**Kick-off: controller for the magnetically levitated turbomolecular pump**

Our pump customers need one mains-powered box that floats the pump's rotor, spins it up and stops it. It goes into equipment racks, and onto benches during service. We plan 2,000 a year.

**Fit**
- Half of a 19-inch rack, 3U: front 213 x 132 mm, holes on 198 x 122.5 mm. The body passes rails 112 mm apart and hangs from the front fixings alone.
- At most 480 mm behind the mounting face, without mating plugs. On a bench it stays within 3U (133 mm).
- At most 10 kg, so that one person can rack it.

**Pump and mains**
- One 10 A single-phase outlet, 200 to 240 V.
- Five magnetic axes with ten 12 ohm coils: 1 A each steady, 2 A peak.
- At least 650 W to the motor during run-up, with the coils at their steady current.
- The rotor stores 200 kJ. It must stop within 20 minutes.
- If the mains fails, the rotor stays afloat until it is slow enough to land.

**Connections, all at the rear**
- Mains: MIL-DTL-5015 shell 18, 4 pins. Motor: same shell, 10 sockets.
- Magnets and sensors: MIL-DTL-26482 shell 22, 55 sockets.
- A 34-way remote socket, a D-sub 9, an M4 earth screw, and a closed 22 mm opening for a later option.

**Use**
- The operator starts, stops, resets and reads the state at the front.
- Indoors, 0 to 40 °C, IP20 (no opening passes a 12.5 mm ball). Protective earth path under 0.1 ohm.
- It withstands a 100 N push on the top or on any cable connector.
- Routine service comes every five years. What wears by then must change with hand tools, the boards staying in place.

---

## What the pump asks for

Ten coils of 12 ohm at 1 A take 120 W; at 2 A they take 480 W and need 24 V each. With 650 W for the motor, the steady demand is 770 W. Stopping 200 kJ in 20 minutes means shedding at least 167 W throughout. In the rack, about 8 kg hangs from the front with its centre some 200 mm behind, a moment of 16 N·m.

## One 48 V link, and no battery

A bought 48 V, 1,000 W supply feeds a common link for magnets and motor. At peak current a coil uses 24 V, so 24 V remains to change its current quickly. A 24 V link would leave nothing.

Linear amplifiers would be quiet for the sensors, but at 1 A each drops 36 V. Ten of them waste 360 W, more than the rest of the box. The ten amplifiers therefore switch.

For a mains failure I compare a battery with the rotor itself. A battery takes room and ages within the service interval. The rotor's 200 kJ would feed 120 W of magnets for 28 minutes before other losses. So the motor acts as generator and holds the link up, while a transistor used as a blocking diode keeps that power out of the dead supply.

## Two floors in 110 mm

On one level, the supply (102 x 178), drive sink (76 x 240), control and amplifier boards (176 x 120 each) and interface board (110 x 64) need 85,700 mm². At the full permitted depth, less 32 mm for an outside fan, a 193 mm wide floor has 86,500 mm². That leaves nothing for terminals, wiring or the front boards.

So the power parts stand on the tray, and a deck on three 70 mm pillars carries the two signal boards. At the rear, a shelf over the interface board carries the mains filter and brake. The case is 196 x 400 x 110 mm.

## Air drawn through the two hot parts

The fan blows outward at the rear, so brake heat leaves directly. A 92 mm fan above the serial socket's window, which ends at 24 mm, would reach 116 mm. An 80 mm fan fits.

It sits outside on four screws. Its plug passes the fan opening and its leads follow a slot to their grommet, so it changes without disturbing a board.

Air enters through 290 slots near the front, 10,800 mm² in all against the fan's 4,500 mm². The lower left slots face the supply across only 3.5 mm, but the top and right fields alone give 7,300 mm². A bulkhead leads the stream through the drive sink's ducts and the brake's fins. At full load the supply loses about 150 W; at an assumed 32 m³/h, half the fan's rating, that warms the air by 14 K.

The drive sink is extruded 6063-T6. Its seven ducts, 7 wide and 20 deep, are closed below by the tray. Two 6 mm legs take the M3 screws from beneath.

## Stopping 200 kJ

A 15 ohm resistor at 3.6 A sheds 194 W, so 200 kJ take 17 minutes. Storing that heat in aluminium with an 80 K rise would take 2.8 kg. A finned extrusion of about 0.6 kg in the fan's stream sheds it continuously: 0.12 m² at about 25 W/m²K gives 3 W/K, or some 110 °C in a 40 °C room. It stands on stainless standoffs, which pass little heat to the shelf, and a 150 °C thermostat guards it.

## Sheet that stays square with the lid off

A deep U-shaped cover would close top and sides in one piece, but lifting it would leave the front wall standing on the floor alone. I use a shallow cover and two separate side panels. The panels tie both end walls, bulkhead and deck together while the box is open.

All the steel is 1.2 mm, turret-punched and bent. At 40 boxes a week, ten sheet pieces do not justify press tools of their own. The process asks for one bend radius, reliefs at the corners and slots well apart. Threads are drawn and tapped collars, or pressed fasteners. The cover, sides and rear panel are galvanised and powder-coated; the other steel is zinc-plated. The front panel is 3 mm 5052 aluminium.

The case and its low top screws measure 111.5 mm, to pass rails 112 mm apart. The feet come off for racking.

## Earth and cable lanes

Paint would insulate the earth screw, so it threads into the plated shelf behind an 11 mm hole in the rear panel. Coated panels must stay bare round their screws; the model does not mark these places yet. Mains wires have their own grommet on the left. Sensor and magnet bundles run in separate lanes on the right, 12 mm between centres, the sensors inside a screen. Screwed tie mounts take cable pulls; adhesive bases only guide.

## What is bought

Supply, filter, fan and guard, two-pole 10 A breaker, receptacles, brake resistor, thermostat, display, keys and fasteners are standard parts. The remote and serial sockets are screwed through their board to the tray, so a push does not rest on solder.

## Order of assembly

1. Supply, drive unit, pillars, feet and interface board go on the tray, then the bulkhead.
2. The shelf slides in with filter and brake.
3. The rear panel arrives with its receptacles wired and its fan fitted. The breaker follows once the earth stud below it is nutted.
4. The deck goes on its pillars and its boards are plugged.
5. The front is plugged and pushed home. Both ends are screwed to the tray, then the side panels and cover go on.

## Check against the brief

- **Rack face:** met, 213 x 132 mm with the given holes.
- **Rails:** not yet shown. The body measures 111.5 mm nominally with the feet off; whether the 0.5 mm left also covers paint, bending error and the droop of the hanging case is to be worked out.
- **Depth and bench height:** met, 432 mm of 480 mm to the fan's screw heads, and 132.4 mm of 133 mm on its feet.
- **Mass:** met, just under 8 kg of the permitted 10 kg by estimate: 3.7 kg of sheet, 1.2 kg of supply, 1.2 kg of sinks, the rest boards, connectors and wire.
- **Mains:** met, 1,150 W at 200 V is 5.8 A of the outlet's 10 A at a power factor near one.
- **Motor and magnets:** met at the supply's rating, 770 W of its 1,000 W; what it still gives in the box's warm air, with 40 °C in the room, is to be worked out from its derating curve. All coils at peak leave the motor only about 520 W, so the control board then cuts the motor's current to suit.
- **Stop:** to be tested; it takes 17 minutes only if the motor can feed the resistor fully down to low speed. The sink's temperature is to be tested too.
- **Mains failure:** to be tested with a pump.
- **Connections and front controls:** met; the 22 mm opening is plugged.
- **IP20:** met, the widest gap passes a ball of about 7 mm, not 12.5 mm, at a corner of the remote socket's window.
- **Earth path and 0 to 40 °C:** to be tested.
- **100 N pushes:** to be tested. The solid cover sags about 2 mm, its slotted field more.
- **Hanging in the rack:** to be tested. M4 collars hold only 3.3 turns.
- **Service:** met for the rear fan, with the cover off, one plug drawn and two ties cut. The supply has a fan of its own under the deck; its life, and its exchange with the boards in place, are to be tested.
- **2,000 a year:** the processes suit it, but the hand-made wiring takes over an hour a box by estimate.

One risk I cannot accept: the motor bridges have no fuse of their own and rely on an electronic trip. Before release the drive board needs a DC fuse between the link and the bridges, with link capacitors that can blow it: the supply's 21 A hardly melts a fuse that must carry the motor's 14 A. The amplifier board needs a diode and capacitors that keep the magnets fed until the link recovers, to be proved by a deliberate short; once the fuse blows, the motor can neither brake nor feed the magnets, and the rotor coasts down on mains power alone. Until then this protection is missed. Still to be worked out are the fuse's melting energy against what the link capacitors can drive through it, the time the supply takes to bring the link back, which sizes the magnets' capacitors, and the room for all of them on the two boards. The model lacks the fuse, the diode and both these sets of capacitors.

design.py (build123d, millimetres) builds the pieces and their assembly, and ends with product, the parts list, where each made piece names the folder of its shop programs. Its other words: bodies: what moves as one, the first standing still; joins: how the copies of a body hold; joints: a tree, each at 0 in the pose drawn; order: each copy with the way it comes from, and how far; show: about six seconds of the product at work; yearly: how many are made in a year; spec: the ratings, loads, sizes and flows of such a product; harnesses: wires and cables with their ends, holds and runs, cut to length. Part 1 of 2:

FILE: design.py
"""Half-rack controller for a magnetically levitated turbomolecular pump, its rear towards -y."""
import math

from build123d import *


# Case; its origin is the middle of the lower rear edge
W, L, H = 196, 400, 110
T, R = 1.2, 1  # sheet, inner bend radius
PLAY = 0.3  # inside each flank of the cover, for the coat and the bends
INNER = W / 2 - T - PLAY  # half the width between the side panels
RELIEF = R + 1.5 * T  # from a flange's outer face to the end of its relief
SEAM, SEAM_GAP, LIP = 92, 0.5, 9  # the cover's lower edge; the side panel's lip
FLANGE, TAB, TAB_SLOT, TAB_TOP = 18, 20, 2, H - T - 0.2  # the end walls' flanges, top tab and top edge
TRAY_Z, TRAY_END, TRAY_RIM, RIM_END = 2 * T, 3.5, 18, 22
LOW_RIM, RIM_STEP = 6.2, 222  # the rims step down beside the vents
FLOOR = TRAY_Z + T
FRAME_FLANGE, FRAME_STEP = 35, 76  # above the vents the front frame's flanges reach the first side screws
PILLAR, SHIELD_POST = 70, 25
DECK_Z, DECK_RIM, DECK_Y, DECK_RIM_Y = FLOOR + PILLAR, 32, (120, 381), (141, 362)
SHIELD_Z, SHIELD_X, SHIELD_L = TRAY_Z + SHIELD_POST, (-93, 54), 112
EARS, EAR_TOP, EAR_GAP = [(SHIELD_X[0], -66), (40, SHIELD_X[1])], 40.5, 4  # the shield's ears behind the rear panel
BULKHEAD_Y, BULKHEAD_Z, BULKHEAD_FLANGE, BULKHEAD_FOOT = 114, (22, H - 2 * T), 25, -32  # its side flanges' span, its foot's end
COLLAR = 1.1  # height of the drawn and tapped collars
CLEAR = {3: 3.4, 4: 4.5}
CLINCH_D = 4.2  # shank of the pressed nuts and standoffs
BINDING_HEAD, TOP_HEAD, WAFER_HEAD = (7.6, 2.2), (7.6, 1.5), (6, 1)  # low screw heads; none stands below the side panels' lips
FOOT_H = 13  # within the 3U pitch; the feet are unscrewed to pass a rack's rails
LIFT = FOOT_H - TRAY_Z

# Vents: slot size, then middle, pitch and count of each field
SLOT_L, SLOT_W, SLOT_PITCH = 19, 2, 5
TOP_VENT_Y, TOP_VENT_PITCH, TOP_VENTS = 355, 22, (8, 13)
SIDE_VENT_AT, SIDE_VENT_PITCH, SIDE_VENTS = (304, 39.5), 21, (31, 3)

# Rear face, x and z
FAN_AT, FAN_S, FAN_T, FAN_PITCH, FAN_OPENING, FAN_HUB = (-5.5, 67.8), 80, 25, 71.5, 76, 33
LEAD_ANGLE, GROMMET_AT, GROMMET_D = -17, (38.5, 44.2), 5
LEAD_SLOT_AT = (GROMMET_AT[0] - SLOT_L / 2, GROMMET_AT[1])  # the fan's plug passes the opening, its leads this slot
GUARD_WIRE, GUARD_RINGS = 1.6, (16, 31, 46, 61, 76)
MAINS_AT, MOTOR_AT, BEARING_AT = (-65.2, 59.4), (54.2, 65.6), (73.7, 26)
SHELL_18 = dict(flange=35, pitch=27, back=25.4, hole=26, d=28.58, bore=24, long=22)  # MIL-DTL-5015 shell 18, thread 1-1/8-18
SHELL_22 = dict(flange=39.7, pitch=31.75, back=33.6, hole=34, d=34.9, bore=30.5, long=17)  # MIL-DTL-26482 bayonet shell 22
SHELL_FLANGE, SHELL_BACK, SHELL_WALL, CUP = 3, 14, 2, 4
BREAKER_AT, BREAKER_BEZEL, BREAKER_PITCH, BREAKER_DEEP = (-69.4, 92.2), (29.5, 14.5), 38, 40
BREAKER_TABS, BREAKER_TAB = (20, 14), 9  # pitch and length of its push-on tabs
PLUG_AT, PLUG_D = (80, 94.4), 22
EARTH_AT, EARTH_D, EARS_X, EARS_Z = (-83.6, 35), 11, (-72, 44.7), 35  # the earth screw sits in the plated shield, behind a hole
REMOTE_AT, SERIAL_AT, SERIAL_PITCH = (-61, 14), (-10, 15.3), 25
REAR_WINDOWS = [(-60.5, 15, 55, 20), (*SERIAL_AT, 34, 17.5), (*BREAKER_AT, 30, 15)]
REAR_OPENINGS = [(FAN_AT, FAN_OPENING), (PLUG_AT, PLUG_D), (GROMMET_AT, GROMMET_D), (MAINS_AT, SHELL_18["hole"]),
                 (MOTOR_AT, SHELL_18["hole"]), (BEARING_AT, SHELL_22["hole"]), (EARTH_AT, EARTH_D)]

# Front panel: half of a 19 inch rack, 3U
PANEL, PANEL_T, PANEL_R, RACK_PITCH, RACK_HOLE = (213, 132), 3, 2, (198, 122.5), 4.5
PANEL_Z = (H + TOP_HEAD[1]) / 2  # case and top screws, 111.5 in all, pass between IEC 60297-3 rails 112 apart
FRAME_WINDOW, STUD_PITCH, OVERLAY, FILM, FILM_R = (162, 84), (176, 80), (166, 86), 0.5, 3
TAB_STUDS = [(-17, 103.5), (17, 103.5)]  # take the top tab's pull when the case hangs in a rack
LCD_X, LCD_PITCH, LCD_WINDOW, KEY_HOLE, LAMP_HOLE = 30, (93, 55), (97.6, 40.4), 7.6, 5.6
LCD_PADS = [(2.54 * k - 39, 27.5) for k in range(16)]
KEYS, LAMPS = [(9, y) for y in (18, 0, -18)], [(-17, y) for y in (21, 7, -7, -21)]  # on the key board
KEY_LEGS, KEY_H, PIN_PITCH = (12.5, 5), 10.5, 2.54  # the keys end flush with the overlay

# Inside, x and y
SUPPLY_AT, SUPPLY, SUPPLY_PITCH = (-42, 274), (102, 178, 41), (76, 140)
BLOCK_W, BLOCK_Z, POLE_PITCH, RING_T = 14, 22, 16, 0.8  # the supply's M4 terminals, and the rings under their screws
POLES = {pole: ((k - 2.5) * POLE_PITCH, 0) for k, pole in enumerate(("L", "N", "FG", "bond", "minus", "plus"))}  # two are 0 V
RING_BARREL, RING_MOUTH = (4.9, 11.2), (18.3, 0, 2)  # an earth ring's sleeve, and where the wire leaves it
FILTER_AT, FILTER, FILTER_PITCH, FILTER_LEAD, FILTER_BUSH = (-69.5, 69), (45, 56, 30), 70, (5, 20), 3
BRAKE_AT, BRAKE_SINK, BRAKE_POST = (0, 63), (70, 100, 70), 6  # in front of the fan
BRAKE_FIN, BRAKE_PITCH, BRAKE_ROOTS, BRAKE_FOOT, BRAKE_SPAN = 2, 6.6, (9, 6.5, 4, 4, 4), (9, 3), 80
CARTRIDGE_D, CARTRIDGE_FLANGE, CARTRIDGE_END, CARTRIDGE_LEADS = 12.5, (34, 16, 1.5), 4, [(-3, 0), (3, 0)]
THERMOSTAT_Y, THERMOSTAT_PITCH, THERMOSTAT_EAR = 12, 24, 0.7  # from the brake sink's middle
THERMOSTAT_H, THERMOSTAT_TABS = 20, [(0, -5), (0, 5)]
SINK_AT, SINK, SINK_BASE, SINK_LEG, FIN, FINS = (50, 233), (76, 240, 26), 6, 6, 2.5, 6
FIN_PITCH = (SINK[0] - 2 * SINK_LEG + FIN) / (FINS + 1)
DRIVE_SHIFT, SPACER, ACCESS = 20, 8, 7  # the drive board's middle from the sink's
DEVICES, DEVICE_REACH, DEVICE_TAB = [(-2 * FIN_PITCH, 16 * k - 66) for k in range(9)], 16, 2.6  # eight transistors and a thermistor
SINK_FEET = [(s * (SINK[0] - SINK_LEG) / 2, y) for s in (-1, 1) for y in (-70, 70)]
SINK_TAPPED, SINK_DRILLED = 8, 11
INSULATOR = (180, 240)
PCB, PCB_R, PCB_HOLE = 1.6, 2, 3.2
TRAY_POST, DECK_POST, PANEL_POST = 5, 5, 10  # lengths of the pressed standoffs

# Bulkhead, x and z: it leads the fan's air through the fins of both sinks
BRAKE_Z = SHIELD_Z + BRAKE_POST + BRAKE_SINK[2] / 2
BRAKE_WINDOW, NOTCH_X, NOTCH = (64, 60), 72, (32, 14)  # the notch passes the signal cables with their plugs on
BULKHEAD_CUTS = [(BRAKE_AT[0], BRAKE_Z, *BRAKE_WINDOW), (SINK_AT[0], FLOOR + SINK[2] / 2, SINK[0] + 1, SINK[2] + 1),
                 (NOTCH_X, BULKHEAD_Z[1] - NOTCH[1] / 2, *NOTCH)]
BUSH_D, BUSH_BORE, BUSH_FLANGE = 14, 10, 18  # rings, receptacles and ferrules pass one at a time
BUSHES = [(FILTER_AT[0], SHIELD_Z + T + FILTER_LEAD[1]), (44, 42), (63, 42)]  # mains, brake, motor

# What holds the wires
TIE_BASE, TIE_EYE, TIE_SLOT = (18, 10, 1.5), (7, 5, 4.2), (3.2, 1.4)  # adhesive base for a cable tie 2.5 wide
SENSOR_X, MAGNET_X, FAN_X, TIE_Y, TIE_Z = 75, 87, 62, 56, (58, 70, 70)  # lanes along the floor and up the bulkhead
RIM_TIE_Z, RIM_TIE_Y = 98, ((285, 345), (160, 210))  # on the deck's left and right rim
MOUNT, MOUNT_FLOOR = (9.5, 14.5, 7), 2  # screw-on tie mount
MOUNTS = [(-3 * FIN_PITCH, -95), (0, -102), (2 * FIN_PITCH, -97)]  # on the heat sink: 48 V, brake, motor
RIBBON_NOTCH, WIRE_NOTCH = (26, 6), (8, 8)  # width and depth for an edge saddle
SADDLE_WALL, SADDLE_LAP, SADDLE_GROOVE, SADDLE_PLAY = 2.4, 1.5, 1.8, 0.5
SADDLE_CATCH, SADDLE_MOUTH = 0.5, 2  # the notch widens behind its mouth, for the barbs


def grid(xs, ys):
    return [(x, y) for x in xs for y in ys]


def corners(at, dx, dy):
    return grid((at[0] - dx / 2, at[0] + dx / 2), (at[1] - dy / 2, at[1] + dy / 2))


# Seats: places whose z axis points out of the face that a piece or screw bears on
def top(x, y, z):
    return Location((x, y, z))


def under(x, y, z=TRAY_Z):
    return Location((x, y, z), (180, 0, 0))


def rear(x, z, y=0):
    return Location((x, y, z), (90, 0, 0))


def front(x, z, y=L):
    return Location((x, y, z), (90, 180, 0))


def flanks(points):
    return [Location((s * INNER, y, z), (0, 90 * s, 0)) for y, z in points for s in (-1, 1)]


def inside(hand, y, z):
    return Location((hand * (INNER - T), y, z), (0, -90 * hand, 0))


def raised(seats, height):
    return [seat * Pos(0, 0, height) for seat in seats]


def on(place, points, z=0):
    return [place * Pos(x, y, z) for x, y in points]


# Circuit boards: place of the underside, size, screw holes and connectors
DECK_BOARD = dict(size=(176, 120), holes=grid((-83, 0, 83), (-55, 55)))
DRIVE = dict(place=top(SINK_AT[0], SINK_AT[1] + DRIVE_SHIFT, FLOOR + SINK[2] + SPACER), size=(SINK[0], 200),
             holes=grid((-3 * FIN_PITCH, 3 * FIN_PITCH), (-94, -10, 94)),
             plugs=dict(supply=(-8, -93), brake=(12, -93), U=(31, -25), V=(31, 7), W=(31, 39), power=(14, 93), control=(-31, -65)))
CONTROL = dict(DECK_BOARD, place=top(0, 187, DECK_Z + DECK_POST),
               plugs=dict(amplifier=(-40, 51), drive=(48, -51), interface=(18, -51), fan=(71, -52), sensors=(80, 0), keys=(20, 52)))
AMPLIFIER = dict(DECK_BOARD, place=top(0, 312, DECK_Z + DECK_POST), plugs=dict(control=(-40, -51), power=(64, 53), magnets=(45, -50)))
INTERFACE = dict(place=top(-31, 36, TRAY_Z + TRAY_POST), size=(110, 64), holes=grid((-49, 0, 49), [26]), plugs=dict(control=(24, 24)))
SOCKET_SET, SOCKET_EAR = 4, 2.4  # the interface board's edge behind the rear face; the sockets' screw ears
REMOTE_EARS, SERIAL_EARS = (37, 15.5), (SERIAL_PITCH, 13.5)  # pitch of the screws, and their y
SOCKET_HOLES = [(at[0] + s * pitch / 2 - INTERFACE["place"].position.X, y - INTERFACE["place"].position.Y)
                for at, (pitch, y) in ((REMOTE_AT, REMOTE_EARS), (SERIAL_AT, SERIAL_EARS)) for s in (-1, 1)]
KEYBOARD = dict(place=front(-51, PANEL_Z, L + PANEL_T - PANEL_POST - PCB), size=(56, 80), holes=corners((0, 0), 47, 71),
                plugs=dict(control=(0, -33), display=(0, 33)))
LCD = front(LCD_X, PANEL_Z, L + PANEL_T - PANEL_POST)

# Screws
SIDE_Y, COVER_Z, SIDE_Z = [10 + 121 * k for k in range(4)], 100, 84
REAR_LOW, FRONT_LOW = (SIDE_Y[0], 13), (L - 10, 30)
REAR_TAB, FRONT_TAB = top(48, 11, H - T), top(0, L - 9, H - T)
COVER_SEATS, TOP_SEATS = raised(flanks(grid(SIDE_Y, [COVER_Z])), PLAY), [REAR_TAB, FRONT_TAB]
SIDE_SEATS = flanks([REAR_LOW, FRONT_LOW] + grid(SIDE_Y, [SIDE_Z]))
REAR_SEATS, BULKHEAD_SEATS, DECK_SEATS, FRAME_SEATS = (flanks(grid([y], (SIDE_Z, COVER_Z))) for y in SIDE_Y)
FAN_SEATS = [rear(*p) for p in corners(FAN_AT, FAN_PITCH, FAN_PITCH)]
STRUT = rear(*FAN_AT) * Location((0, 0, FAN_T - 0.5), (0, 0, LEAD_ANGLE))  # the fan's leads lie along its x
SHELL_SEATS = [rear(*p) for at, shell in ((MAINS_AT, SHELL_18), (MOTOR_AT, SHELL_18), (BEARING_AT, SHELL_22))
               for p in corners(at, shell["pitch"], shell["pitch"])]
BREAKER_SEATS = on(rear(*BREAKER_AT), [(-BREAKER_PITCH / 2, 0), (BREAKER_PITCH / 2, 0)])
EAR_SEATS, EARTH_SEAT = [rear(x, EARS_Z, T) for x in EARS_X], rear(*EARTH_AT, T)
REAR_M4 = flanks([REAR_LOW]) + REAR_SEATS + [REAR_TAB] + FAN_SEATS
FRAME_M4 = flanks([FRONT_LOW]) + FRAME_SEATS + [FRONT_TAB]
TRAY_SEATS = [under(x, y) for y in (10, L - 10) for x in (-84, -33, 33, 84)]
FOOT_SEATS = [under(*p) for p in grid((-75, 75), (72, 372))]
SUPPLY_SEATS = [under(*p) for p in corners(SUPPLY_AT, *SUPPLY_PITCH)]
SINK_SEATS = on(under(*SINK_AT), SINK_FEET)
PILLARS = [top(x, y, FLOOR) for x, y in ((-22, 124), (-45, 376.5), (45, 376.5))]
SHIELD_POSTS = [top(x, y, TRAY_Z) for x, y in ((-87, 105), (49, 105), (49, 36))]
BULKHEAD_FEET = [top(x, BULKHEAD_Y + 10, FLOOR) for x in (-80, -45)]
BUSH_SEATS = [rear(*p, BULKHEAD_Y) for p in BUSHES]
BRAKE = top(*BRAKE_AT, BRAKE_Z)  # the next four lie in its coordinates
BRAKE_FEET = on(top(0, 0, BRAKE_FOOT[1] - BRAKE_SINK[2] / 2), corners((0, 0), BRAKE_SINK[0] + BRAKE_FOOT[0], BRAKE_SPAN))
CARTRIDGE, THERMOSTAT = front(0, 0, BRAKE_SINK[1] / 2), Location((BRAKE_SINK[0] / 2, THERMOSTAT_Y, 0), (0, 90, 0))
CARTRIDGE_SEATS = on(CARTRIDGE, grid((-2 * BRAKE_PITCH, 2 * BRAKE_PITCH), [0]))
THERMOSTAT_SEATS = on(THERMOSTAT, grid([0], (-THERMOSTAT_PITCH / 2, THERMOSTAT_PITCH / 2)))
BRAKE_POSTS = [BRAKE * foot for foot in raised(BRAKE_FEET, -BRAKE_FOOT[1] - BRAKE_POST)]
FILTER_PLACE = top(*FILTER_AT, SHIELD_Z + T)
FILTER_SEATS = on(FILTER_PLACE, [(0, -FILTER_PITCH / 2), (0, FILTER_PITCH / 2)])
FILTER_TERMINALS = {(end, pole): FILTER_PLACE * Location((pole * FILTER_LEAD[0], end * FILTER[1] / 2, FILTER_LEAD[1]), (-90 * end, 0, 0))
                    for end, pole in grid((-1, 1), (-1, 1))}
BLOCK = top(*SUPPLY_AT, FLOOR) * Pos(0, -(SUPPLY[1] + BLOCK_W) / 2, BLOCK_Z)
DEVICE_SEATS = on(DRIVE["place"], DEVICES, -SPACER)
STUD_SEATS = [rear(*p, L) for p in corners((0, PANEL_Z), *STUD_PITCH) + TAB_STUDS]
TRAY_POSTS = on(INTERFACE["place"], INTERFACE["holes"] + SOCKET_HOLES, -TRAY_POST)
DECK_POSTS = [p for b in (CONTROL, AMPLIFIER) for p in on(b["place"], b["holes"], -DECK_POST)]
PANEL_POSTS = [p * Rot(180, 0, 0) for p in on(KEYBOARD["place"], KEYBOARD["holes"], PCB + PANEL_POST) + on(LCD, corners((0, 0), *LCD_PITCH), PANEL_POST)]
KEY_SEATS, LAMP_SEATS = on(KEYBOARD["place"], KEYS, PCB), on(KEYBOARD["place"], LAMPS, PCB)
OVERLAY_HOLE = 12  # a fingertip
OVERLAY_KEYS = [(-seat.position.X, seat.position.Z - PANEL_Z) for seat in KEY_SEATS]
EARTH_STUDS = [top(-86, 25, SHIELD_Z), top(-75, 148, TRAY_Z), top(-5, 148, TRAY_Z), top(62, 60, TRAY_Z)]  # inlet, supply, 0 V, pump
EARTH_RINGS = [stud * Location((0, 0, T + 0.8), (0, 0, angle)) for stud, angle in zip(EARTH_STUDS, (0, 0, 180, -90))]
MAINS_PINS = corners((0, 0), 6.3, 6.3)
OUTER_SOCKETS = corners((0, 0), 5.2, 12.4)  # one is the pump's earth
PHASE_SOCKETS = grid((-6.2, 0, 6.2), (-2.5, 2.5))  # two 13 A contacts share each phase
LATTICE = [(3.4 * i * math.sqrt(3) / 2, 3.4 * (j + i % 2 / 2)) for i, j in grid(range(-4, 5), range(-4, 5))]
BEARING_SOCKETS = [p for p in LATTICE if math.hypot(*p) < 12.5]  # column by column, from -x

# Tie points, their x along the wires, and edge saddles, their y into the sheet
TURN = Rot(0, 0, 90)
BASE_SEATS = [*[top(x, TIE_Y, FLOOR) * TURN for x in (SENSOR_X, MAGNET_X)], inside(1, SIDE_Y[0], 62), rear(36, TAB_STUDS[1][1], L - T),
              *[inside(hand, y, RIM_TIE_Z) * TURN for hand, ys in zip((-1, 1), RIM_TIE_Y) for y in ys]]  # tray, rear panel, front frame, deck
BULKHEAD_TIES = [rear(x, z, BULKHEAD_Y) * TURN for x, z in zip((SENSOR_X, MAGNET_X, FAN_X), TIE_Z)]
MOUNT_SEATS = [seat * Rot(0, 0, angle) for seat, angle in zip(on(top(*SINK_AT, FLOOR), MOUNTS, SINK[2]), (0, 45, 90))] + BULKHEAD_TIES
KEY_POST = 3  # this screw of the control board also holds a mount
MOUNT_SEATS += raised([DECK_POSTS[KEY_POST]], DECK_POST + PCB)
DECK_SADDLES = [top(CONTROL["plugs"][name][0], DECK_Y[0], DECK_Z + T) for name in ("interface", "drive")]
BULKHEAD_SADDLE = rear(INTERFACE["place"].position.X + INTERFACE["plugs"]["control"][0], FLOOR + RELIEF, BULKHEAD_Y)
KEY_SADDLE = top(-84, DECK_Y[1], DECK_Z + T) * Rot(0, 0, 180)

UP = (Align.CENTER, Align.CENTER, Align.MIN)
DOWN = (Align.CENTER, Align.CENTER, Align.MAX)


def section(*points):
    """Section of bent sheet along its middle line."""
    with BuildSketch() as sheet:
        with BuildLine():
            FilletPolyline(*points, radius=R + T / 2)
        trace(line_width=T)
    return sheet.sketch


def channel(half, base, rim):
    """U section: half its outer width, its outer face, the edge of its rims."""
    x, y = half - T / 2, base + math.copysign(T / 2, rim - base)
    return section((-x, rim), (-x, y), (x, y), (x, rim))


def holes(seats, d, reach=8):
    with Locations(*seats):
        Cylinder(d / 2, 2 * reach, mode=Mode.SUBTRACT)


def collars(seats, d):
    """Tapped collars, drawn out of the back of the sheet."""
    with Locations(*raised(seats, -T)):
        Cylinder((d + T) / 2, COLLAR, align=DOWN)
    holes(seats, d, T + COLLAR)


def notches(seats, size):
    """Notches in a sheet's edge, which an edge saddle snaps into."""
    wide, deep = size
    with Locations(*[seat * Pos(0, deep) for seat in seats]):
        for across, along in ((wide, deep), (wide + 2 * SADDLE_CATCH, deep - SADDLE_MOUTH)):
            Box(across, along, T, align=(Align.CENTER, Align.MAX, Align.MAX), mode=Mode.SUBTRACT)


def make_cover():
    with BuildPart() as cover:
        with BuildSketch(Plane.XZ):
            add(channel(W / 2, H, SEAM))
        extrude(amount=-L)
        with BuildSketch(Plane.XY.offset(H)):
            with Locations((0, TOP_VENT_Y)), GridLocations(TOP_VENT_PITCH, SLOT_PITCH, *TOP_VENTS):
                SlotOverall(SLOT_L, SLOT_W)
        extrude(amount=-T, mode=Mode.SUBTRACT)
        holes(COVER_SEATS + TOP_SEATS, CLEAR[4])
    return cover.part


def make_side_panel(hand):
    x = hand * (INNER + T / 2)
    with BuildPart() as panel:
        with BuildSketch(Plane.XZ):
            add(section((x, SEAM - SEAM_GAP), (x, T / 2), (hand * (INNER + T - LIP), T / 2)))
        extrude(amount=-L)
        with BuildSketch(Plane.YZ.offset(x)):
            with Locations(SIDE_VENT_AT), GridLocations(SLOT_PITCH, SIDE_VENT_PITCH, *SIDE_VENTS):
                SlotOverall(SLOT_L, SLOT_W, rotation=90)
        extrude(amount=T, both=True, mode=Mode.SUBTRACT)
        holes(SIDE_SEATS, CLEAR[4])
    return panel.part


def end_wall(tab_x, reach=FLANGE):
    """A wall with two side flanges, a foot flange and a top tab, all towards +y."""
    half, low, high = INNER - RELIEF, T + RELIEF, H - T - RELIEF
    with BuildPart() as wall:
        with BuildSketch(Plane.YZ):
            add(section((T / 2, TAB_TOP), (T / 2, 1.5 * T), (FLANGE, 1.5 * T)))
        extrude(amount=half, both=True)
        with BuildSketch(Plane.XY.offset(low)):
            add(channel(INNER, 0, reach))
        extrude(amount=high - low)
        with Locations((tab_x, 0, high)):
            Box(TAB + 2 * TAB_SLOT, FLANGE, RELIEF, align=UP, mode=Mode.SUBTRACT)
        with BuildSketch(Plane.YZ.offset(tab_x)):
            add(section((T / 2, high), (T / 2, H - 1.5 * T), (FLANGE, H - 1.5 * T)))
        extrude(amount=TAB / 2, both=True)
    return wall.part


def make_rear_panel():
    with BuildPart() as panel:
        add(end_wall(REAR_TAB.position.X))
        with BuildSketch(Plane.XZ):
            for at, d in REAR_OPENINGS:
                with Locations(at):
                    Circle(d / 2)
            for x, z, wide, high in REAR_WINDOWS:
                with Locations((x, z)):
                    Rectangle(wide, high)
            with Locations(LEAD_SLOT_AT):
                SlotOverall(SLOT_L, SLOT_W)
        extrude(amount=-T, mode=Mode.SUBTRACT)
        holes(BREAKER_SEATS + EAR_SEATS + TRAY_SEATS[:4], CLEAR[3])
        collars(REAR_M4, 4)
        holes(SHELL_SEATS, CLINCH_D)
    return panel.part


def make_front_frame():
    with BuildPart() as frame:
        add(Location((0, L, 0), (0, 0, 180)) * end_wall(0, FRAME_FLANGE))
        with Locations((0, L - FLANGE, 0)):
            Box(W, FRAME_FLANGE, FRAME_STEP, align=(Align.CENTER, Align.MAX, Align.MIN), mode=Mode.SUBTRACT)
        with Locations(rear(0, PANEL_Z, L)):
            Box(*FRAME_WINDOW, 2 * T, mode=Mode.SUBTRACT)
        holes(STUD_SEATS, CLEAR[4])
        holes(TRAY_SEATS[4:], CLEAR[3])
        collars(FRAME_M4, 4)
    return frame.part


def make_tray():
    with BuildPart() as tray:
        with BuildSketch(Plane.XZ.offset(-RIM_END)):
            add(channel(INNER, TRAY_Z, TRAY_Z + TRAY_RIM))
        extrude(amount=2 * RIM_END - L)
        with Locations((0, RIM_STEP, TRAY_Z + LOW_RIM)):
            Box(W, L, TRAY_RIM, align=(Align.CENTER, Align.MIN, Align.MIN), mode=Mode.SUBTRACT)
        with Locations((0, L / 2, TRAY_Z)):
            Box(2 * (INNER - RELIEF), L - 2 * TRAY_END, T, align=UP)
        holes(SUPPLY_SEATS, CLEAR[4])
        holes(SINK_SEATS + PILLARS, CLEAR[3])
        holes(TRAY_POSTS + SHIELD_POSTS, CLINCH_D)
        holes(EARTH_STUDS[1:], 4)
        collars(TRAY_SEATS, 3)
        collars(FOOT_SEATS + BULKHEAD_FEET, 4)
    return tray.part


def make_bulkhead():  # leads the air, and ties the floor to the sides
    half, middle, (low, high) = INNER - RELIEF, BULKHEAD_Y + T / 2, BULKHEAD_Z
    with BuildPart() as wall:
        with BuildSketch(Plane.XY.offset(low)):
            add(channel(INNER, BULKHEAD_Y, BULKHEAD_Y + BULKHEAD_FLANGE))
        extrude(amount=high - low)
        with Locations((0, middle, low)):
            Box(2 * half, T, low - FLOOR - RELIEF, align=DOWN)
        with BuildSketch(Plane.YZ.offset(-half)):
            add(section((middle, low), (middle, FLOOR + T / 2), (BULKHEAD_Y + FLANGE, FLOOR + T / 2)))
        extrude(amount=half + BULKHEAD_FOOT)
        for x, z, *size in BULKHEAD_CUTS:
            with Locations(rear(x, z, middle)):
                Box(*size, T, mode=Mode.SUBTRACT)
        holes(BUSH_SEATS, BUSH_D)
        notches([BULKHEAD_SADDLE], RIBBON_NOTCH)
        holes(BULKHEAD_FEET, CLEAR[4])
        collars(BULKHEAD_SEATS, 4)
        collars(BULKHEAD_TIES, 3)
    return wall.part


def make_deck():  # stands on three pillars and carries the signal boards
    with BuildPart() as deck:
        with BuildSketch(Plane.XZ.offset(-DECK_RIM_Y[0])):
            add(channel(INNER, DECK_Z, DECK_Z + DECK_RIM))
        extrude(amount=DECK_RIM_Y[0] - DECK_RIM_Y[1])
        with Locations((0, sum(DECK_Y) / 2, DECK_Z)):
            Box(2 * (INNER - RELIEF), DECK_Y[1] - DECK_Y[0], T, align=UP)
        holes(DECK_POSTS, CLINCH_D)
        holes(raised(PILLARS, PILLAR), CLEAR[3])
        notches(DECK_SADDLES, RIBBON_NOTCH)
        notches([KEY_SADDLE], WIRE_NOTCH)
        collars(DECK_SEATS, 4)
    return deck.part


def make_shield():  # a shelf over the whole interface board, under the mains parts and the brake
    with BuildPart() as shield:
        with Locations((sum(SHIELD_X) / 2, T + EAR_GAP, SHIELD_Z)):
            Box(SHIELD_X[1] - SHIELD_X[0], SHIELD_L - T - EAR_GAP, T, align=(Align.CENTER, Align.MIN, Align.MIN))
        for left, right in EARS:
            with BuildSketch(Plane.YZ.offset(left)):
                add(section((1.5 * T, EAR_TOP), (1.5 * T, SHIELD_Z + T / 2), (SHIELD_L, SHIELD_Z + T / 2)))
            extrude(amount=right - left)
        holes(raised(SHIELD_POSTS, SHIELD_POST), CLEAR[3])
        holes(BRAKE_POSTS + EAR_SEATS, CLINCH_D)
        holes(EARTH_STUDS[:1], 4)
        collars(FILTER_SEATS + [EARTH_SEAT], 4)
    return shield.part


def make_front_panel():
    with BuildPart() as panel:
        with BuildSketch(Plane.XZ.offset(-L)):
            with Locations((0, PANEL_Z)):
                RectangleRounded(*PANEL, PANEL_R)
                with GridLocations(*RACK_PITCH, 2, 2):
                    Circle(RACK_HOLE / 2, mode=Mode.SUBTRACT)
            with Locations((LCD_X, PANEL_Z)):
                Rectangle(*LCD_WINDOW, mode=Mode.SUBTRACT)
        extrude(amount=-PANEL_T)
        holes(STUD_SEATS, 4)
        holes(PANEL_POSTS, CLINCH_D)
        holes(raised(KEY_SEATS, PANEL_POST), KEY_HOLE)
        holes(raised(LAMP_SEATS, PANEL_POST), LAMP_HOLE)
    return panel.part


def make_film(size, points=(), d=0):
    with BuildPart() as film:
        with BuildSketch():
            RectangleRounded(*size, FILM_R)
            if points:
                with Locations(*points):
                    Circle(d / 2, mode=Mode.SUBTRACT)
        extrude(amount=FILM)
    return film.part


def make_overlay():  # clear film over display and lamps
    return make_film(OVERLAY, points=OVERLAY_KEYS, d=OVERLAY_HOLE)


def make_insulator():  # under the deck, over the mains terminals
    return make_film(INSULATOR)


def sink_section():
    """Fins hang from the base between two thick legs and form ducts with the tray."""
    with BuildSketch() as profile:
        Rectangle(SINK[0], SINK[2], align=(Align.CENTER, Align.MIN))
        with GridLocations(FIN_PITCH, 0, FINS + 1, 1):
            RectangleRounded(FIN_PITCH - FIN, 2 * (SINK[2] - SINK_BASE), 2, mode=Mode.SUBTRACT)
        fillet(profile.vertices().group_by(Axis.Y)[0] + profile.vertices().group_by(Axis.Y)[-1], 0.5)
    return profile.sketch


def make_heat_sink():
    with BuildPart() as sink:
        with BuildSketch(Plane.XZ):
            add(sink_section())
        extrude(amount=SINK[1] / 2, both=True)
        holes(on(top(0, DRIVE_SHIFT, SINK[2]), DEVICES + DRIVE["holes"]) + on(top(0, 0, SINK[2]), MOUNTS), 3, SINK_BASE + 1)
        holes(on(top(0, 0, 0), SINK_FEET), 3, SINK_TAPPED)
        holes(on(top(0, 0, 0), SINK_FEET), 2.5, SINK_DRILLED)
    return sink.part


def brake_section():
    """Fins stand up and down from a spine that swells round the resistor's bore."""
    wide, _, high = BRAKE_SINK
    with BuildSketch() as profile:
        Rectangle(wide, high)
        with Locations((0, (BRAKE_FOOT[1] - high) / 2)), GridLocations(wide + BRAKE_FOOT[0], 0, 2, 1):
            Rectangle(*BRAKE_FOOT)
        for k, root in enumerate(BRAKE_ROOTS):
            with GridLocations((2 * k + 1) * BRAKE_PITCH, high + 2 * root, 2, 2):
                RectangleRounded(BRAKE_PITCH - BRAKE_FIN, high, 2, mode=Mode.SUBTRACT)
        Circle(CARTRIDGE_D / 2 - 1, mode=Mode.SUBTRACT)  # extruded hollow, then bored
        fillet([corner for corner in profile.vertices() if abs(corner.Y) > high / 4], 0.5)
    return profile.sketch


def make_brake_sink():  # in the fan's stream it sheds 200 W at about 70 K over the room
    with BuildPart() as sink:
        with BuildSketch(Plane.XZ):
            add(brake_section())
        extrude(amount=BRAKE_SINK[1] / 2, both=True)
        holes([CARTRIDGE], CARTRIDGE_D, BRAKE_SINK[1])
        holes(BRAKE_FEET, CLEAR[3])
        holes(CARTRIDGE_SEATS + THERMOSTAT_SEATS, 3, SINK_TAPPED)
        holes(CARTRIDGE_SEATS + THERMOSTAT_SEATS, 2.5, SINK_DRILLED)
    return sink.part


def make_board(board, *more):
    """A bare circuit board; more: (places, diameter) of the holes for the parts that stand off it."""
    with BuildPart() as laminate:
        with BuildSketch():
            RectangleRounded(*board["size"], PCB_R)
            for points, d in ((board["holes"], PCB_HOLE), *more):
                with Locations(*points):
                    Circle(d / 2, mode=Mode.SUBTRACT)
        extrude(amount=PCB)
    return laminate.part


def make_drive_board():
    legs = [(x + DEVICE_REACH, y + k * PIN_PITCH) for x, y in DEVICES for k in (-1, 0, 1) if k or (x, y) != DEVICES[-1]]
    return make_board(DRIVE, (DEVICES, ACCESS), (legs, 1.2))


def make_key_board():
    return make_board(KEYBOARD, ([p for key in KEYS for p in corners(key, *KEY_LEGS)], 1.2),
                      ([(x + s * PIN_PITCH / 2, y) for x, y in LAMPS for s in (-1, 1)], 0.9))


# Bought parts
def make_fan_frame():
    strut_z, reach = FAN_T - 1.6, FAN_S / 2 + 0.5
    with BuildPart() as mouth:
        Cone(FAN_OPENING / 2, FAN_S / 2 + 4, 3.5, align=DOWN)
        Box(FAN_S - 3, FAN_S - 3, 8, mode=Mode.INTERSECT)
    with BuildPart() as frame:
        with BuildSketch(Plane.XY, Plane.XY.offset(FAN_T - 4)):
            RectangleRounded(FAN_S, FAN_S, 4)
        extrude(amount=4)
        Cylinder(FAN_S / 2 - 0.2, FAN_T, align=UP)
        with GridLocations(FAN_PITCH, FAN_PITCH, 2, 2):
            Cylinder(3.8, FAN_T, align=UP)
        for angle in (45, -45):
            Box(FAN_PITCH * math.sqrt(2), 2, FAN_T, rotation=(0, 0, angle), align=UP)
        Cylinder(FAN_OPENING / 2, FAN_T, align=UP, mode=Mode.SUBTRACT)
        add(Pos(0, 0, FAN_T) * mouth.part, mode=Mode.SUBTRACT)
        holes(on(top(0, 0, 0), corners((0, 0), FAN_PITCH, FAN_PITCH)), 4.3, FAN_T)
        with Locations((0, 0, FAN_T)):
            Cylinder(FAN_HUB / 2, 4, align=DOWN)
        for angle, wide in ((LEAD_ANGLE, 7), (102, 3), (192, 3), (282, 3)):
            with Locations(Rot(0, 0, angle) * Pos(reach / 2 - 0.6, 0, strut_z)):
                Box(reach - 1, wide, 2.4, align=DOWN)
        with Locations(Rot(0, 0, LEAD_ANGLE) * Pos(FAN_HUB / 2 + FAN_S / 2 - 1, 0, strut_z)):
            Box(FAN_S, 4.6, 2, align=UP, mode=Mode.SUBTRACT)  # the leads' channel
    return frame.part


def make_fan_rotor():  # seven like blades of two arcs each
    low, high, tip = 1.5, FAN_T - 4.4, FAN_OPENING / 2 - 1
    with BuildPart() as blade:
        for r, lean in ((FAN_HUB / 2 - 3, 56), (tip + 2, 32)):
            c, s = math.cos(math.radians(lean)), math.sin(math.radians(lean))
            half = (high - low - 2) / s / 2
            with BuildSketch(Plane((r, 0, (low + high) / 2), (0, c, s), (1, 0, 0))):
                with BuildLine():
                    ThreePointArc((-half, 0), (0, 2.8), (half, 0))
                    ThreePointArc((half, 0), (0, 1.6), (-half, 0))
                make_face()
        loft()
        Cylinder(tip, high, align=UP, mode=Mode.INTERSECT)
    with BuildPart() as rotor:
        with Locations((0, 0, low)):
            Cylinder(FAN_HUB / 2, high - low, align=UP)
        with PolarLocations(0, 7):
            add(blade.part)
    return rotor.part


def make_fan_guard():
    r, eye = GUARD_WIRE / 2, FAN_PITCH / 2
    half = [(eye - 2.2, r), (eye - 4.3, r), (eye - 7.6, 3.8)]  # along the diagonal: x and height
    with BuildPart() as guard:
        for s in (-1, 1):
            with BuildLine() as leg:
                FilletPolyline(*[(s * x, x, z) for x, z in half], (0, 0, half[-1][1]), *[(s * x, -x, z) for x, z in half[::-1]], radius=7)
            with BuildSketch(Plane(leg.line @ 0, z_dir=leg.line % 0)):
                Circle(r - 0.1)
            sweep()
        with Locations((0, 0, 2.5)):
            for d in GUARD_RINGS:
                Torus(d / 2, r)
        with Locations((0, 0, r)), GridLocations(FAN_PITCH, FAN_PITCH, 2, 2):
            Torus(3, r)
    return guard.part


def make_shell(size):
    with BuildPart() as shell:
        with BuildSketch():
            RectangleRounded(size["flange"], size["flange"], 3.5)
            with GridLocations(size["pitch"], size["pitch"], 2, 2):
                Circle(1.6, mode=Mode.SUBTRACT)
        extrude(amount=SHELL_FLANGE)
        Cylinder(size["d"] / 2, size["long"], align=UP)
        chamfer(shell.edges().group_by(Axis.Z)[-1], 0.7)
        Cylinder(size["back"] / 2, SHELL_BACK, align=DOWN)
        holes([Pos()], size["back"] - 2 * SHELL_WALL, SHELL_BACK)
        with Locations((0, 0, SHELL_FLANGE)):
            Cylinder(size["bore"] / 2, size["long"], align=UP, mode=Mode.SUBTRACT)
        if size is SHELL_18:
            with Locations((0, size["bore"] / 2, SHELL_FLANGE)):
                Box(1.6, 2.8, size["long"] - SHELL_FLANGE - 1, align=UP)  # key
            with BuildSketch(Plane.XZ):  # the coupling thread as rings
                with Locations(*[(size["d"] / 2, size["long"] - 2 - k * 25.4 / 18) for k in range(10)]):
                    RegularPolygon(0.6, 3, rotation=180)
            revolve(axis=Axis.Z, mode=Mode.SUBTRACT)
        else:
            for angle, wide in ((90, 3.4), (0, 1.7), (195, 1.7), (230, 1.7), (315, 1.7)):
                with Locations(Rot(0, 0, angle) * Pos(size["bore"] / 2, 0, SHELL_FLANGE + 2)):
                    Box(2.4, wide, size["long"], align=UP, mode=Mode.SUBTRACT)  # keyways
            with Locations((0, 0, size["long"] - 4)), PolarLocations(size["d"] / 2, 3, 30):
                Cylinder(1, 3, rotation=(0, 90, 0))  # bayonet pins
    return shell.part


def make_insert(size, d, long, contacts, bore, deep=6):  # socket contacts are plain holes
    with BuildPart() as insert:
        Cylinder(d / 2, long, align=UP)
        Cylinder(size["back"] / 2 - SHELL_WALL, SHELL_FLANGE + SHELL_BACK, align=DOWN)
        holes(on(top(0, 0, long), contacts), bore, deep)
    return insert.part


def make_motor_insert():
    return make_insert(SHELL_18, 20.4, 18, OUTER_SOCKETS + PHASE_SOCKETS, 2.4)


def make_bearing_insert():
    return make_insert(SHELL_22, 28, 13, BEARING_SOCKETS, 2.2)


def make_mains_insert():
    return make_insert(SHELL_18, 20.8, 6, MAINS_PINS, 1.6, 30)


def make_mains_pin():
    with BuildPart() as pin:
        Cylinder(0.8, 16, align=UP)
        fillet(pin.edges().group_by(Axis.Z)[-1], 0.7)
        Cylinder(0.8, SHELL_FLANGE + SHELL_BACK + CUP, align=DOWN)  # to its solder cup
    return pin.part


def make_breaker():
    with BuildPart() as breaker:
        with Locations((0, 0, -T)):
            Box(*BREAKER_BEZEL, T + 1.5, align=UP)
            Box(BREAKER_PITCH + 6, 12, 5, align=DOWN)
            Box(32, 24, BREAKER_DEEP, align=DOWN)
        with Locations((0, 0, -T - BREAKER_DEEP)), GridLocations(*BREAKER_TABS, 2, 2):
            Box(6.3, 0.8, BREAKER_TAB, align=DOWN)  # push-on tabs
        Box(24, 10.6, 16, mode=Mode.SUBTRACT)
        holes(on(top(0, 0, 0), grid((-BREAKER_PITCH / 2, BREAKER_PITCH / 2), [0])), 3)
    return breaker.part


def make_rocker():
    with BuildPart() as rocker:
        with BuildSketch(Plane.XZ):
            Polygon((-9, -3), (9, -3), (11.5, 0), (9.9, 6), (0, 2), (-11.4, 2), align=None)
            fillet(vertices().sort_by_distance((0, 2))[0], 12)
        extrude(amount=5, both=True)
    return rocker.part


def make_blanking_plug():
    r = PLUG_D / 2
    with BuildPart() as plug:
        with BuildSketch(Plane.XZ):
            Polygon((0, 0), (r - 1.3, 0), (r - 1.3, -9), (r - 0.5, -9), (r + 0.4, -T - 0.6), (r - 0.05, -T), (r - 0.05, 0),
                    (13.25, 0), (13.25, 1), (12.5, 1.5), (0, 1.5), align=None)
        revolve(axis=Axis.Z)
        with Locations((0, 0, -0.8)), PolarLocations(r, 6):
            Box(6, 2, 9, align=DOWN, mode=Mode.SUBTRACT)
    return plug.part


def make_grommet(hole, bore, flange):
    with BuildPart() as grommet:
        with Locations((0, 0, -T / 2)):
            Cylinder(flange / 2, T + 2.4)
            fillet(grommet.edges().filter_by(GeomType.CIRCLE), 0.6)
            Cylinder(flange, T, mode=Mode.SUBTRACT)
            Cylinder(hole / 2, T)
        holes([Pos()], bore)
    return grommet.part


def make_edging():
    wide, deep = NOTCH
    with BuildPart() as strip:
        Box(wide + 6, T + 2, deep + 3, align=DOWN)
        Box(wide + 6, T, deep + 3, align=DOWN, mode=Mode.SUBTRACT)
        Box(wide, T, deep, align=DOWN)
        Box(wide - 2, T + 2, deep - 1, align=DOWN, mode=Mode.SUBTRACT)
    return strip.part


BOARD_TOP = TRAY_Z + TRAY_POST + PCB
REMOTE_PITCH, REMOTE_LATCH = 2.6, 20
REMOTE_CONTACTS = [((k - 5.5 + (row == 0) / 2) * REMOTE_PITCH, row) for row in (1, 0, -1) for k in range(12 if row else 10)]


def socket_body(at, wide, high, pitch, y):
    """A right-angle socket's body on the board, cut down to an ear at each of its two screws."""
    ears = [top(s * pitch / 2, BOARD_TOP - at[1], -y) * Rot(-90, 0, 0) for s in (-1, 1)]
    with Locations((0, BOARD_TOP - at[1], -SOCKET_SET)):
        Box(wide, high, y + 3.5 - SOCKET_SET, align=(Align.CENTER, Align.MIN, Align.MAX))
    with Locations(*raised(ears, SOCKET_EAR)):
        Box(7, 7, high, align=UP, mode=Mode.SUBTRACT)
    holes(ears, PCB_HOLE)


def make_remote_socket():  # its solder tails are left to the board
    with BuildPart() as socket:
        socket_body(REMOTE_AT, 43, 11.5, *REMOTE_EARS)
        with BuildSketch(Plane.XY.offset(-SOCKET_SET)):
            RectangleRounded(32, 9.5, 0.8)
            with Locations((16, 0)):
                SlotOverall(8, 2, mode=Mode.SUBTRACT)  # polarising slot
        extrude(amount=6)
        holes([Pos(x, 3 * row, 2) for x, row in REMOTE_CONTACTS], 1.5, 5)
        holes([Pos(s * (REMOTE_LATCH - 1.2), 0, -SOCKET_SET) for s in (-1, 1)], 2.4, 5)
    return socket.part


def make_remote_latch():
    with BuildPart() as latch:
        Box(1, 9, 6.5, align=UP)
        with Locations((-1.2, 0, 0)):
            Cylinder(1.6, 5, align=UP)
            Cylinder(1.2, 5, align=DOWN)
            Cylinder(0.7, 5, align=UP, mode=Mode.SUBTRACT)
    return latch.part


def make_serial_socket():  # D-sub 9; its solder tails are left to the board
    with BuildPart() as socket:
        socket_body(SERIAL_AT, 31, 2 * (SERIAL_AT[1] - BOARD_TOP), *SERIAL_EARS)
        with Locations((0, 0, -SOCKET_SET)), GridLocations(SERIAL_PITCH, 0, 2, 1):
            Box(5.5, 12, 6, align=UP)
        with BuildSketch(Plane.XY.offset(-SOCKET_SET)):
            Trapezoid(16.4, 7.9, 80, rotation=180)
            fillet(vertices(), 2.4)
        extrude(amount=5.8)
        holes([Pos(s * SERIAL_PITCH / 2, 0, 2) for s in (-1, 1)], 2.6, 5)
        holes([Pos(2.77 * (k - 4) / 2, 1.42 - 2.84 * (k % 2), 2) for k in range(9)], 1.1, 5)
    return socket.part


def make_dust_cap():
    with BuildPart() as cap:
        with BuildSketch():
            RectangleRounded(18.4, 9.8, 3.2)
        extrude(amount=6.8)
        fillet(cap.edges().group_by(Axis.Z)[-1], 0.8)
        with BuildSketch():
            Trapezoid(16.4, 7.9, 80, rotation=180)
            fillet(vertices(), 2.4)
        extrude(amount=5.8, mode=Mode.SUBTRACT)
    return cap.part


def make_supply():
    with BuildPart() as supply:
        Box(*SUPPLY, align=UP)
        holes(on(top(0, 0, 0), corners((0, 0), *SUPPLY_PITCH)), 4, 6)
    return supply.part


def make_terminal_block():
    with BuildPart() as block:
        Box(SUPPLY[0] - 4, BLOCK_W, 12, align=DOWN)
        with GridLocations(POLE_PITCH, 0, len(POLES) + 1, 1):
            Box(2, BLOCK_W, 7, align=UP)  # barriers
        with Locations(*POLES.values()):
            Cylinder(2, RING_T, align=UP)
            with Locations((0, 0, RING_T)):
                Cylinder(4, 3, align=UP)  # screw heads
    return block.part


def make_filter():
    with BuildPart() as can:
        Box(*FILTER, align=UP)
        fillet(can.edges().filter_by(Axis.Z), 3)
        Box(24, FILTER_PITCH + 12, 1, align=UP)
        holes([Pos(0, s * FILTER_PITCH / 2) for s in (-1, 1)], CLEAR[4])
    return can.part


def make_brake_resistor():
    with BuildPart() as resistor:
        with BuildSketch():
            SlotOverall(*CARTRIDGE_FLANGE[:2])
            with GridLocations(4 * BRAKE_PITCH, 0, 2, 1):
                Circle(CLEAR[3] / 2, mode=Mode.SUBTRACT)
        extrude(amount=CARTRIDGE_FLANGE[2])
        with Locations((0, 0, CARTRIDGE_END)):
            Cylinder((CARTRIDGE_D - 0.04) / 2, BRAKE_SINK[1] + CARTRIDGE_END, align=DOWN)
    return resistor.part


def make_thermostat_cap():  # sensing cap and bracket as one
    with BuildPart() as cap:
        with BuildSketch():
            SlotOverall(THERMOSTAT_PITCH + 8, 8, rotation=90)
            with GridLocations(0, THERMOSTAT_PITCH, 1, 2):
                Circle(CLEAR[3] / 2, mode=Mode.SUBTRACT)
        extrude(amount=THERMOSTAT_EAR)
        Cylinder(8.5, 4.5, align=UP)
    return cap.part


def make_thermostat():
    with BuildPart() as body:
        with Locations((0, 0, 4.5)):
            Cylinder(7.5, 6.5, align=UP)
        with Locations((0, 0, THERMOSTAT_H)), Locations(*THERMOSTAT_TABS):
            Box(0.8, 6.3, 10, align=DOWN)  # push-on tabs
    return body.part

def make_saddle(notch):  # lines a notch, and its latch shuts over the cable; drawn shut
    wide, deep = notch
    face, neck = Plane.XY.offset((SADDLE_GROOVE - T) / 2), (wide - SADDLE_PLAY) / 2
    barb = [(neck, 0), (neck, SADDLE_MOUTH), (neck + SADDLE_CATCH, SADDLE_MOUTH), (neck - 1, deep)]
    with BuildPart() as saddle:
        with BuildSketch(face, face.offset(-SADDLE_GROOVE - 1)):
            Rectangle(wide + 2 * SADDLE_LAP, deep + SADDLE_LAP, align=(Align.CENTER, Align.MIN))
        extrude(amount=1)
        chamfer(saddle.edges().filter_by(Axis.X).group_by(Axis.Y)[-1].sort_by(Axis.Z)[1:3], 0.7)
        with BuildSketch(face):
            Polygon(*barb, *[(-x, y) for x, y in barb[::-1]], align=None)
        extrude(amount=-SADDLE_GROOVE)
        with Locations((0, deep / 2)):
            Box(wide - 2 * SADDLE_WALL, deep - 2 * SADDLE_WALL, 5 * T, mode=Mode.SUBTRACT)
        with Locations((wide / 2 - SADDLE_WALL, 0)):
            Box(0.3, deep, 5 * T, align=(Align.MAX, Align.CENTER, Align.CENTER), mode=Mode.SUBTRACT)  # the latch's free end
    return saddle.part


def make_tie_base():  # its foam tape is drawn as part of it
    with BuildPart() as base:
        Box(*TIE_BASE, align=UP)
        fillet(base.edges().filter_by(Axis.Z), 2)
        Box(*TIE_EYE, align=UP)
        fillet(base.edges().filter_by(Axis.Y).group_by(Axis.Z)[-1], 1)
        with Locations((0, 0, TIE_BASE[2])):
            Box(TIE_SLOT[0], TIE_BASE[1], TIE_SLOT[1], align=UP, mode=Mode.SUBTRACT)
    return base.part


def make_tie_mount():
    with BuildPart() as mount:
        Box(*MOUNT, align=UP)
        fillet(mount.edges().filter_by(Axis.Z), 2)
        holes([Pos()], CLEAR[3])
        holes([Pos(0, 0, MOUNT[2])], 6.5, MOUNT[2] - MOUNT_FLOOR)
        with Locations((0, 0, MOUNT[2] - 1.2)):
            Box(TIE_SLOT[0], MOUNT[1], TIE_SLOT[1], align=DOWN, mode=Mode.SUBTRACT)  # the tie passes over the screw's head
    return mount.part


def make_power_device(legs):  # insulated TO-220 with its legs bent up to the board
    with BuildPart() as device:
        with Locations((4.6, 0, 0)):
            Box(15.6, 10, DEVICE_TAB, align=UP)
        with Locations((7.9, 0, 0)):
            Box(9, 10, 4.6, align=UP)
        with GridLocations(0, 2 * PIN_PITCH / (legs - 1), 1, legs):
            with Locations((DEVICE_REACH - 2, 0, DEVICE_TAB)):
                Box(4.5, 0.8, 0.5)
            with Locations((DEVICE_REACH, 0, DEVICE_TAB)):
                Cylinder(0.47, SPACER, align=UP)
        holes([Pos()], 3.2)
    return device.part


def make_lcd():
    with BuildPart() as lcd:
        Box(98, 60, PCB, align=DOWN)
        Box(96.8, 39.5, 7.6, align=UP)
        with Locations((0, 0, 7.6)):
            Box(77, 25.2, 1, align=DOWN, mode=Mode.SUBTRACT)
        holes(on(top(0, 0, 0), corners((0, 0), *LCD_PITCH)), 3.5)
        holes(on(top(0, 0, 0), LCD_PADS), 1)
    return lcd.part


def make_lcd_screen():
    with BuildPart() as screen:
        with Locations((0, 0, 6.6)):
            Box(77, 25.2, 0.6, align=UP)
    return screen.part


def make_key():
    with BuildPart() as key:
        Box(12, 12, 3.5, align=UP)
        with Locations((0, 0, 1.3)), GridLocations(*KEY_LEGS, 2, 2):
            Cylinder(0.55, 4.8, align=DOWN)
        holes([Pos(0, 0, 3.5)], 7, 1.3)
    return key.part


def make_key_button():
    with BuildPart() as button:
        with Locations((0, 0, KEY_H)):
            Cylinder(3.4, KEY_H - 2.7, align=DOWN)
        chamfer(button.edges().group_by(Axis.Z)[-1], 0.3)
    return button.part


def make_lamp():
    with BuildPart() as lamp:
        Cylinder(2.5, 8.6, align=UP)
        fillet(lamp.edges().group_by(Axis.Z)[-1], 2.4)
        Cylinder(2.9, 1, align=UP)
        with GridLocations(PIN_PITCH, 0, 2, 1):
            Cylinder(0.3, 4, align=DOWN)
    return lamp.part


def make_foot():
    with BuildPart() as foot:
        Cone(10, 8.5, FOOT_H, align=UP)
        fillet(foot.edges().group_by(Axis.Z)[-1], 1.5)
        holes([Pos()], 4.3)
        holes([Pos(0, 0, FOOT_H)], 9, FOOT_H - 4.2)
    return foot.part


def make_ring_terminal():
    with BuildPart() as ring:
        Cylinder(4.25, RING_T, align=UP)
        with Locations((5, 0, 0)):
            Box(6, 3.4, RING_T, align=UP)
        with Locations(Location(RING_MOUTH, (0, 90, 0))):
            Cylinder(RING_BARREL[0] / 2, RING_BARREL[1], align=DOWN)
        holes([Pos()], 4.3)
    return ring.part


def make_screw(d, long, low_head=None):
    head, high = low_head or {3: (5.6, 2.4), 4: (8, 3.1)}[d]
    with BuildPart() as screw:
        Cylinder(head / 2, high, align=UP)
        fillet(screw.edges().group_by(Axis.Z)[-1], high * 0.55)
        Cylinder(d / 2, long, align=DOWN)
        with Locations((0, 0, high)), PolarLocations(0, 2, 0, 180):
            Box(d, d / 5, high, mode=Mode.SUBTRACT)
    return screw.part


def make_sleeve(d, bore, long):
    # Washers, standoffs and studs, without the lock washers' slits and the clinch heads
    with BuildPart() as sleeve:
        Cylinder(d / 2, long, align=UP)
        if bore:
            holes([Pos()], bore, long)
    return sleeve.part


def make_nut():
    with BuildPart() as nut:
        with BuildSketch():
            RegularPolygon(3.5, 6, major_radius=False)
            Circle(2, mode=Mode.SUBTRACT)
        extrude(amount=3.2)
    return nut.part


def make_clinch_nut():
    with BuildPart() as nut:
        Cylinder(3.15, 1.5, align=UP)
        Cylinder(CLINCH_D / 2, 0.9, align=DOWN)
        holes([Pos()], 3)
    return nut.part


def make_spacer():
    with BuildPart() as spacer:
        with BuildSketch():
            RegularPolygon(2.75, 6, major_radius=False)
        extrude(amount=SPACER)
        Cylinder(1.5, 6, align=DOWN)
        holes([Pos(0, 0, SPACER)], 3, 6)
    return spacer.part


def make_pillar():
    with BuildPart() as pillar:
        with BuildSketch():
            RegularPolygon(2.75, 6, major_radius=False)
        extrude(amount=PILLAR)
        holes([Pos(), Pos(0, 0, PILLAR)], 3)
    return pillar.part


CASE = Pos(0, 0, LIFT)


def copies(piece, seats, height=0):
    return [CASE * seat * piece for seat in raised(seats, height)]


if __name__ == "__main__":
    m3x6, m3x8, m4x6, m4x8, binding = (make_screw(*size) for size in ((3, 6), (3, 8), (4, 6), (4, 8), (4, 6, BINDING_HEAD)))
    washer, lock3, lock4 = make_sleeve(9, 4.3, 0.8), make_sleeve(5.6, 3.1, 1), make_sleeve(7, 4.1, 1.2)
    shell, stud, nut, lamp = make_shell(SHELL_18), make_sleeve(4, 0, 10), make_nut(), make_lamp()
    fan, mains, motor, bearing, breaker, remote, serial = (
        CASE * rear(*at) for at in (FAN_AT, MAINS_AT, MOTOR_AT, BEARING_AT, BREAKER_AT, REMOTE_AT, SERIAL_AT))
    guard_top = FAN_T + GUARD_WIRE
    brake_feet, cartridge_seats, thermostat_seats = ([BRAKE * seat for seat in seats] for seats in (BRAKE_FEET, CARTRIDGE_SEATS, THERMOSTAT_SEATS))
    assembly = Compound(children=[
        CASE * make_tray(),  # Tray-1
        CASE * make_rear_panel(),  # Rear panel-1
        CASE * make_front_frame(),  # Front frame-1
        CASE * make_front_panel(),  # Front panel-1
        CASE * make_side_panel(-1),  # Left side panel-1
        CASE * make_side_panel(1),  # Right side panel-1
        CASE * make_cover(),  # Cover-1
        CASE * make_deck(),  # Deck-1
        CASE * make_shield(),  # Shield-1
        CASE * make_bulkhead(),  # Bulkhead-1
        CASE * front(0, PANEL_Z, L + PANEL_T) * make_overlay(),  # Overlay-1
        CASE * under(0, sum(DECK_Y) / 2, DECK_Z) * make_insulator(),  # Insulator-1
        CASE * top(*SINK_AT, FLOOR) * make_heat_sink(),  # Heat sink-1
        CASE * BRAKE * make_brake_sink(),  # Brake sink-1
        CASE * DRIVE["place"] * make_drive_board(),  # Drive board-1
        CASE * CONTROL["place"] * make_board(CONTROL),  # Control board-1
        CASE * AMPLIFIER["place"] * make_board(AMPLIFIER),  # Amplifier board-1
        CASE * INTERFACE["place"] * make_board(INTERFACE, (SOCKET_HOLES, PCB_HOLE)),  # Interface board-1
        CASE * KEYBOARD["place"] * make_key_board(),  # Key board-1
        fan * make_fan_frame(),  # Fan frame-1
        fan * make_fan_rotor(),  # Fan rotor-1
        fan * Pos(0, 0, FAN_T) * make_fan_guard(),  # Fan guard-1
        mains * shell,  # Mains receptacle-1
        mains * Pos(0, 0, SHELL_FLANGE) * make_mains_insert(),  # Mains insert-1
        *copies(make_mains_pin(), on(rear(*MAINS_AT), MAINS_PINS), SHELL_FLANGE),  # Mains pin
        motor * shell,  # Motor receptacle-1
        motor * Pos(0, 0, SHELL_FLANGE) * make_motor_insert(),  # Motor insert-1
        bearing * make_shell(SHELL_22),  # Bearing receptacle-1
        bearing * Pos(0, 0, SHELL_FLANGE) * make_bearing_insert(),  # Bearing insert-1
        breaker * make_breaker(),  # Circuit breaker-1
        breaker * make_rocker(),  # Rocker-1
        remote * make_remote_socket(),  # Remote socket-1
        *copies(make_remote_latch(), [rear(*REMOTE_AT) * Rot(0, 0, a) * Pos(REMOTE_LATCH, 0) for a in (0, 180)], -SOCKET_SET),  # Remote latch
        serial * make_serial_socket(),  # Serial socket-1
        serial * Pos(0, 0, -SOCKET_SET) * make_dust_cap(),  # Dust cap-1
        CASE * rear(*PLUG_AT) * make_blanking_plug(),  # Blanking plug-1
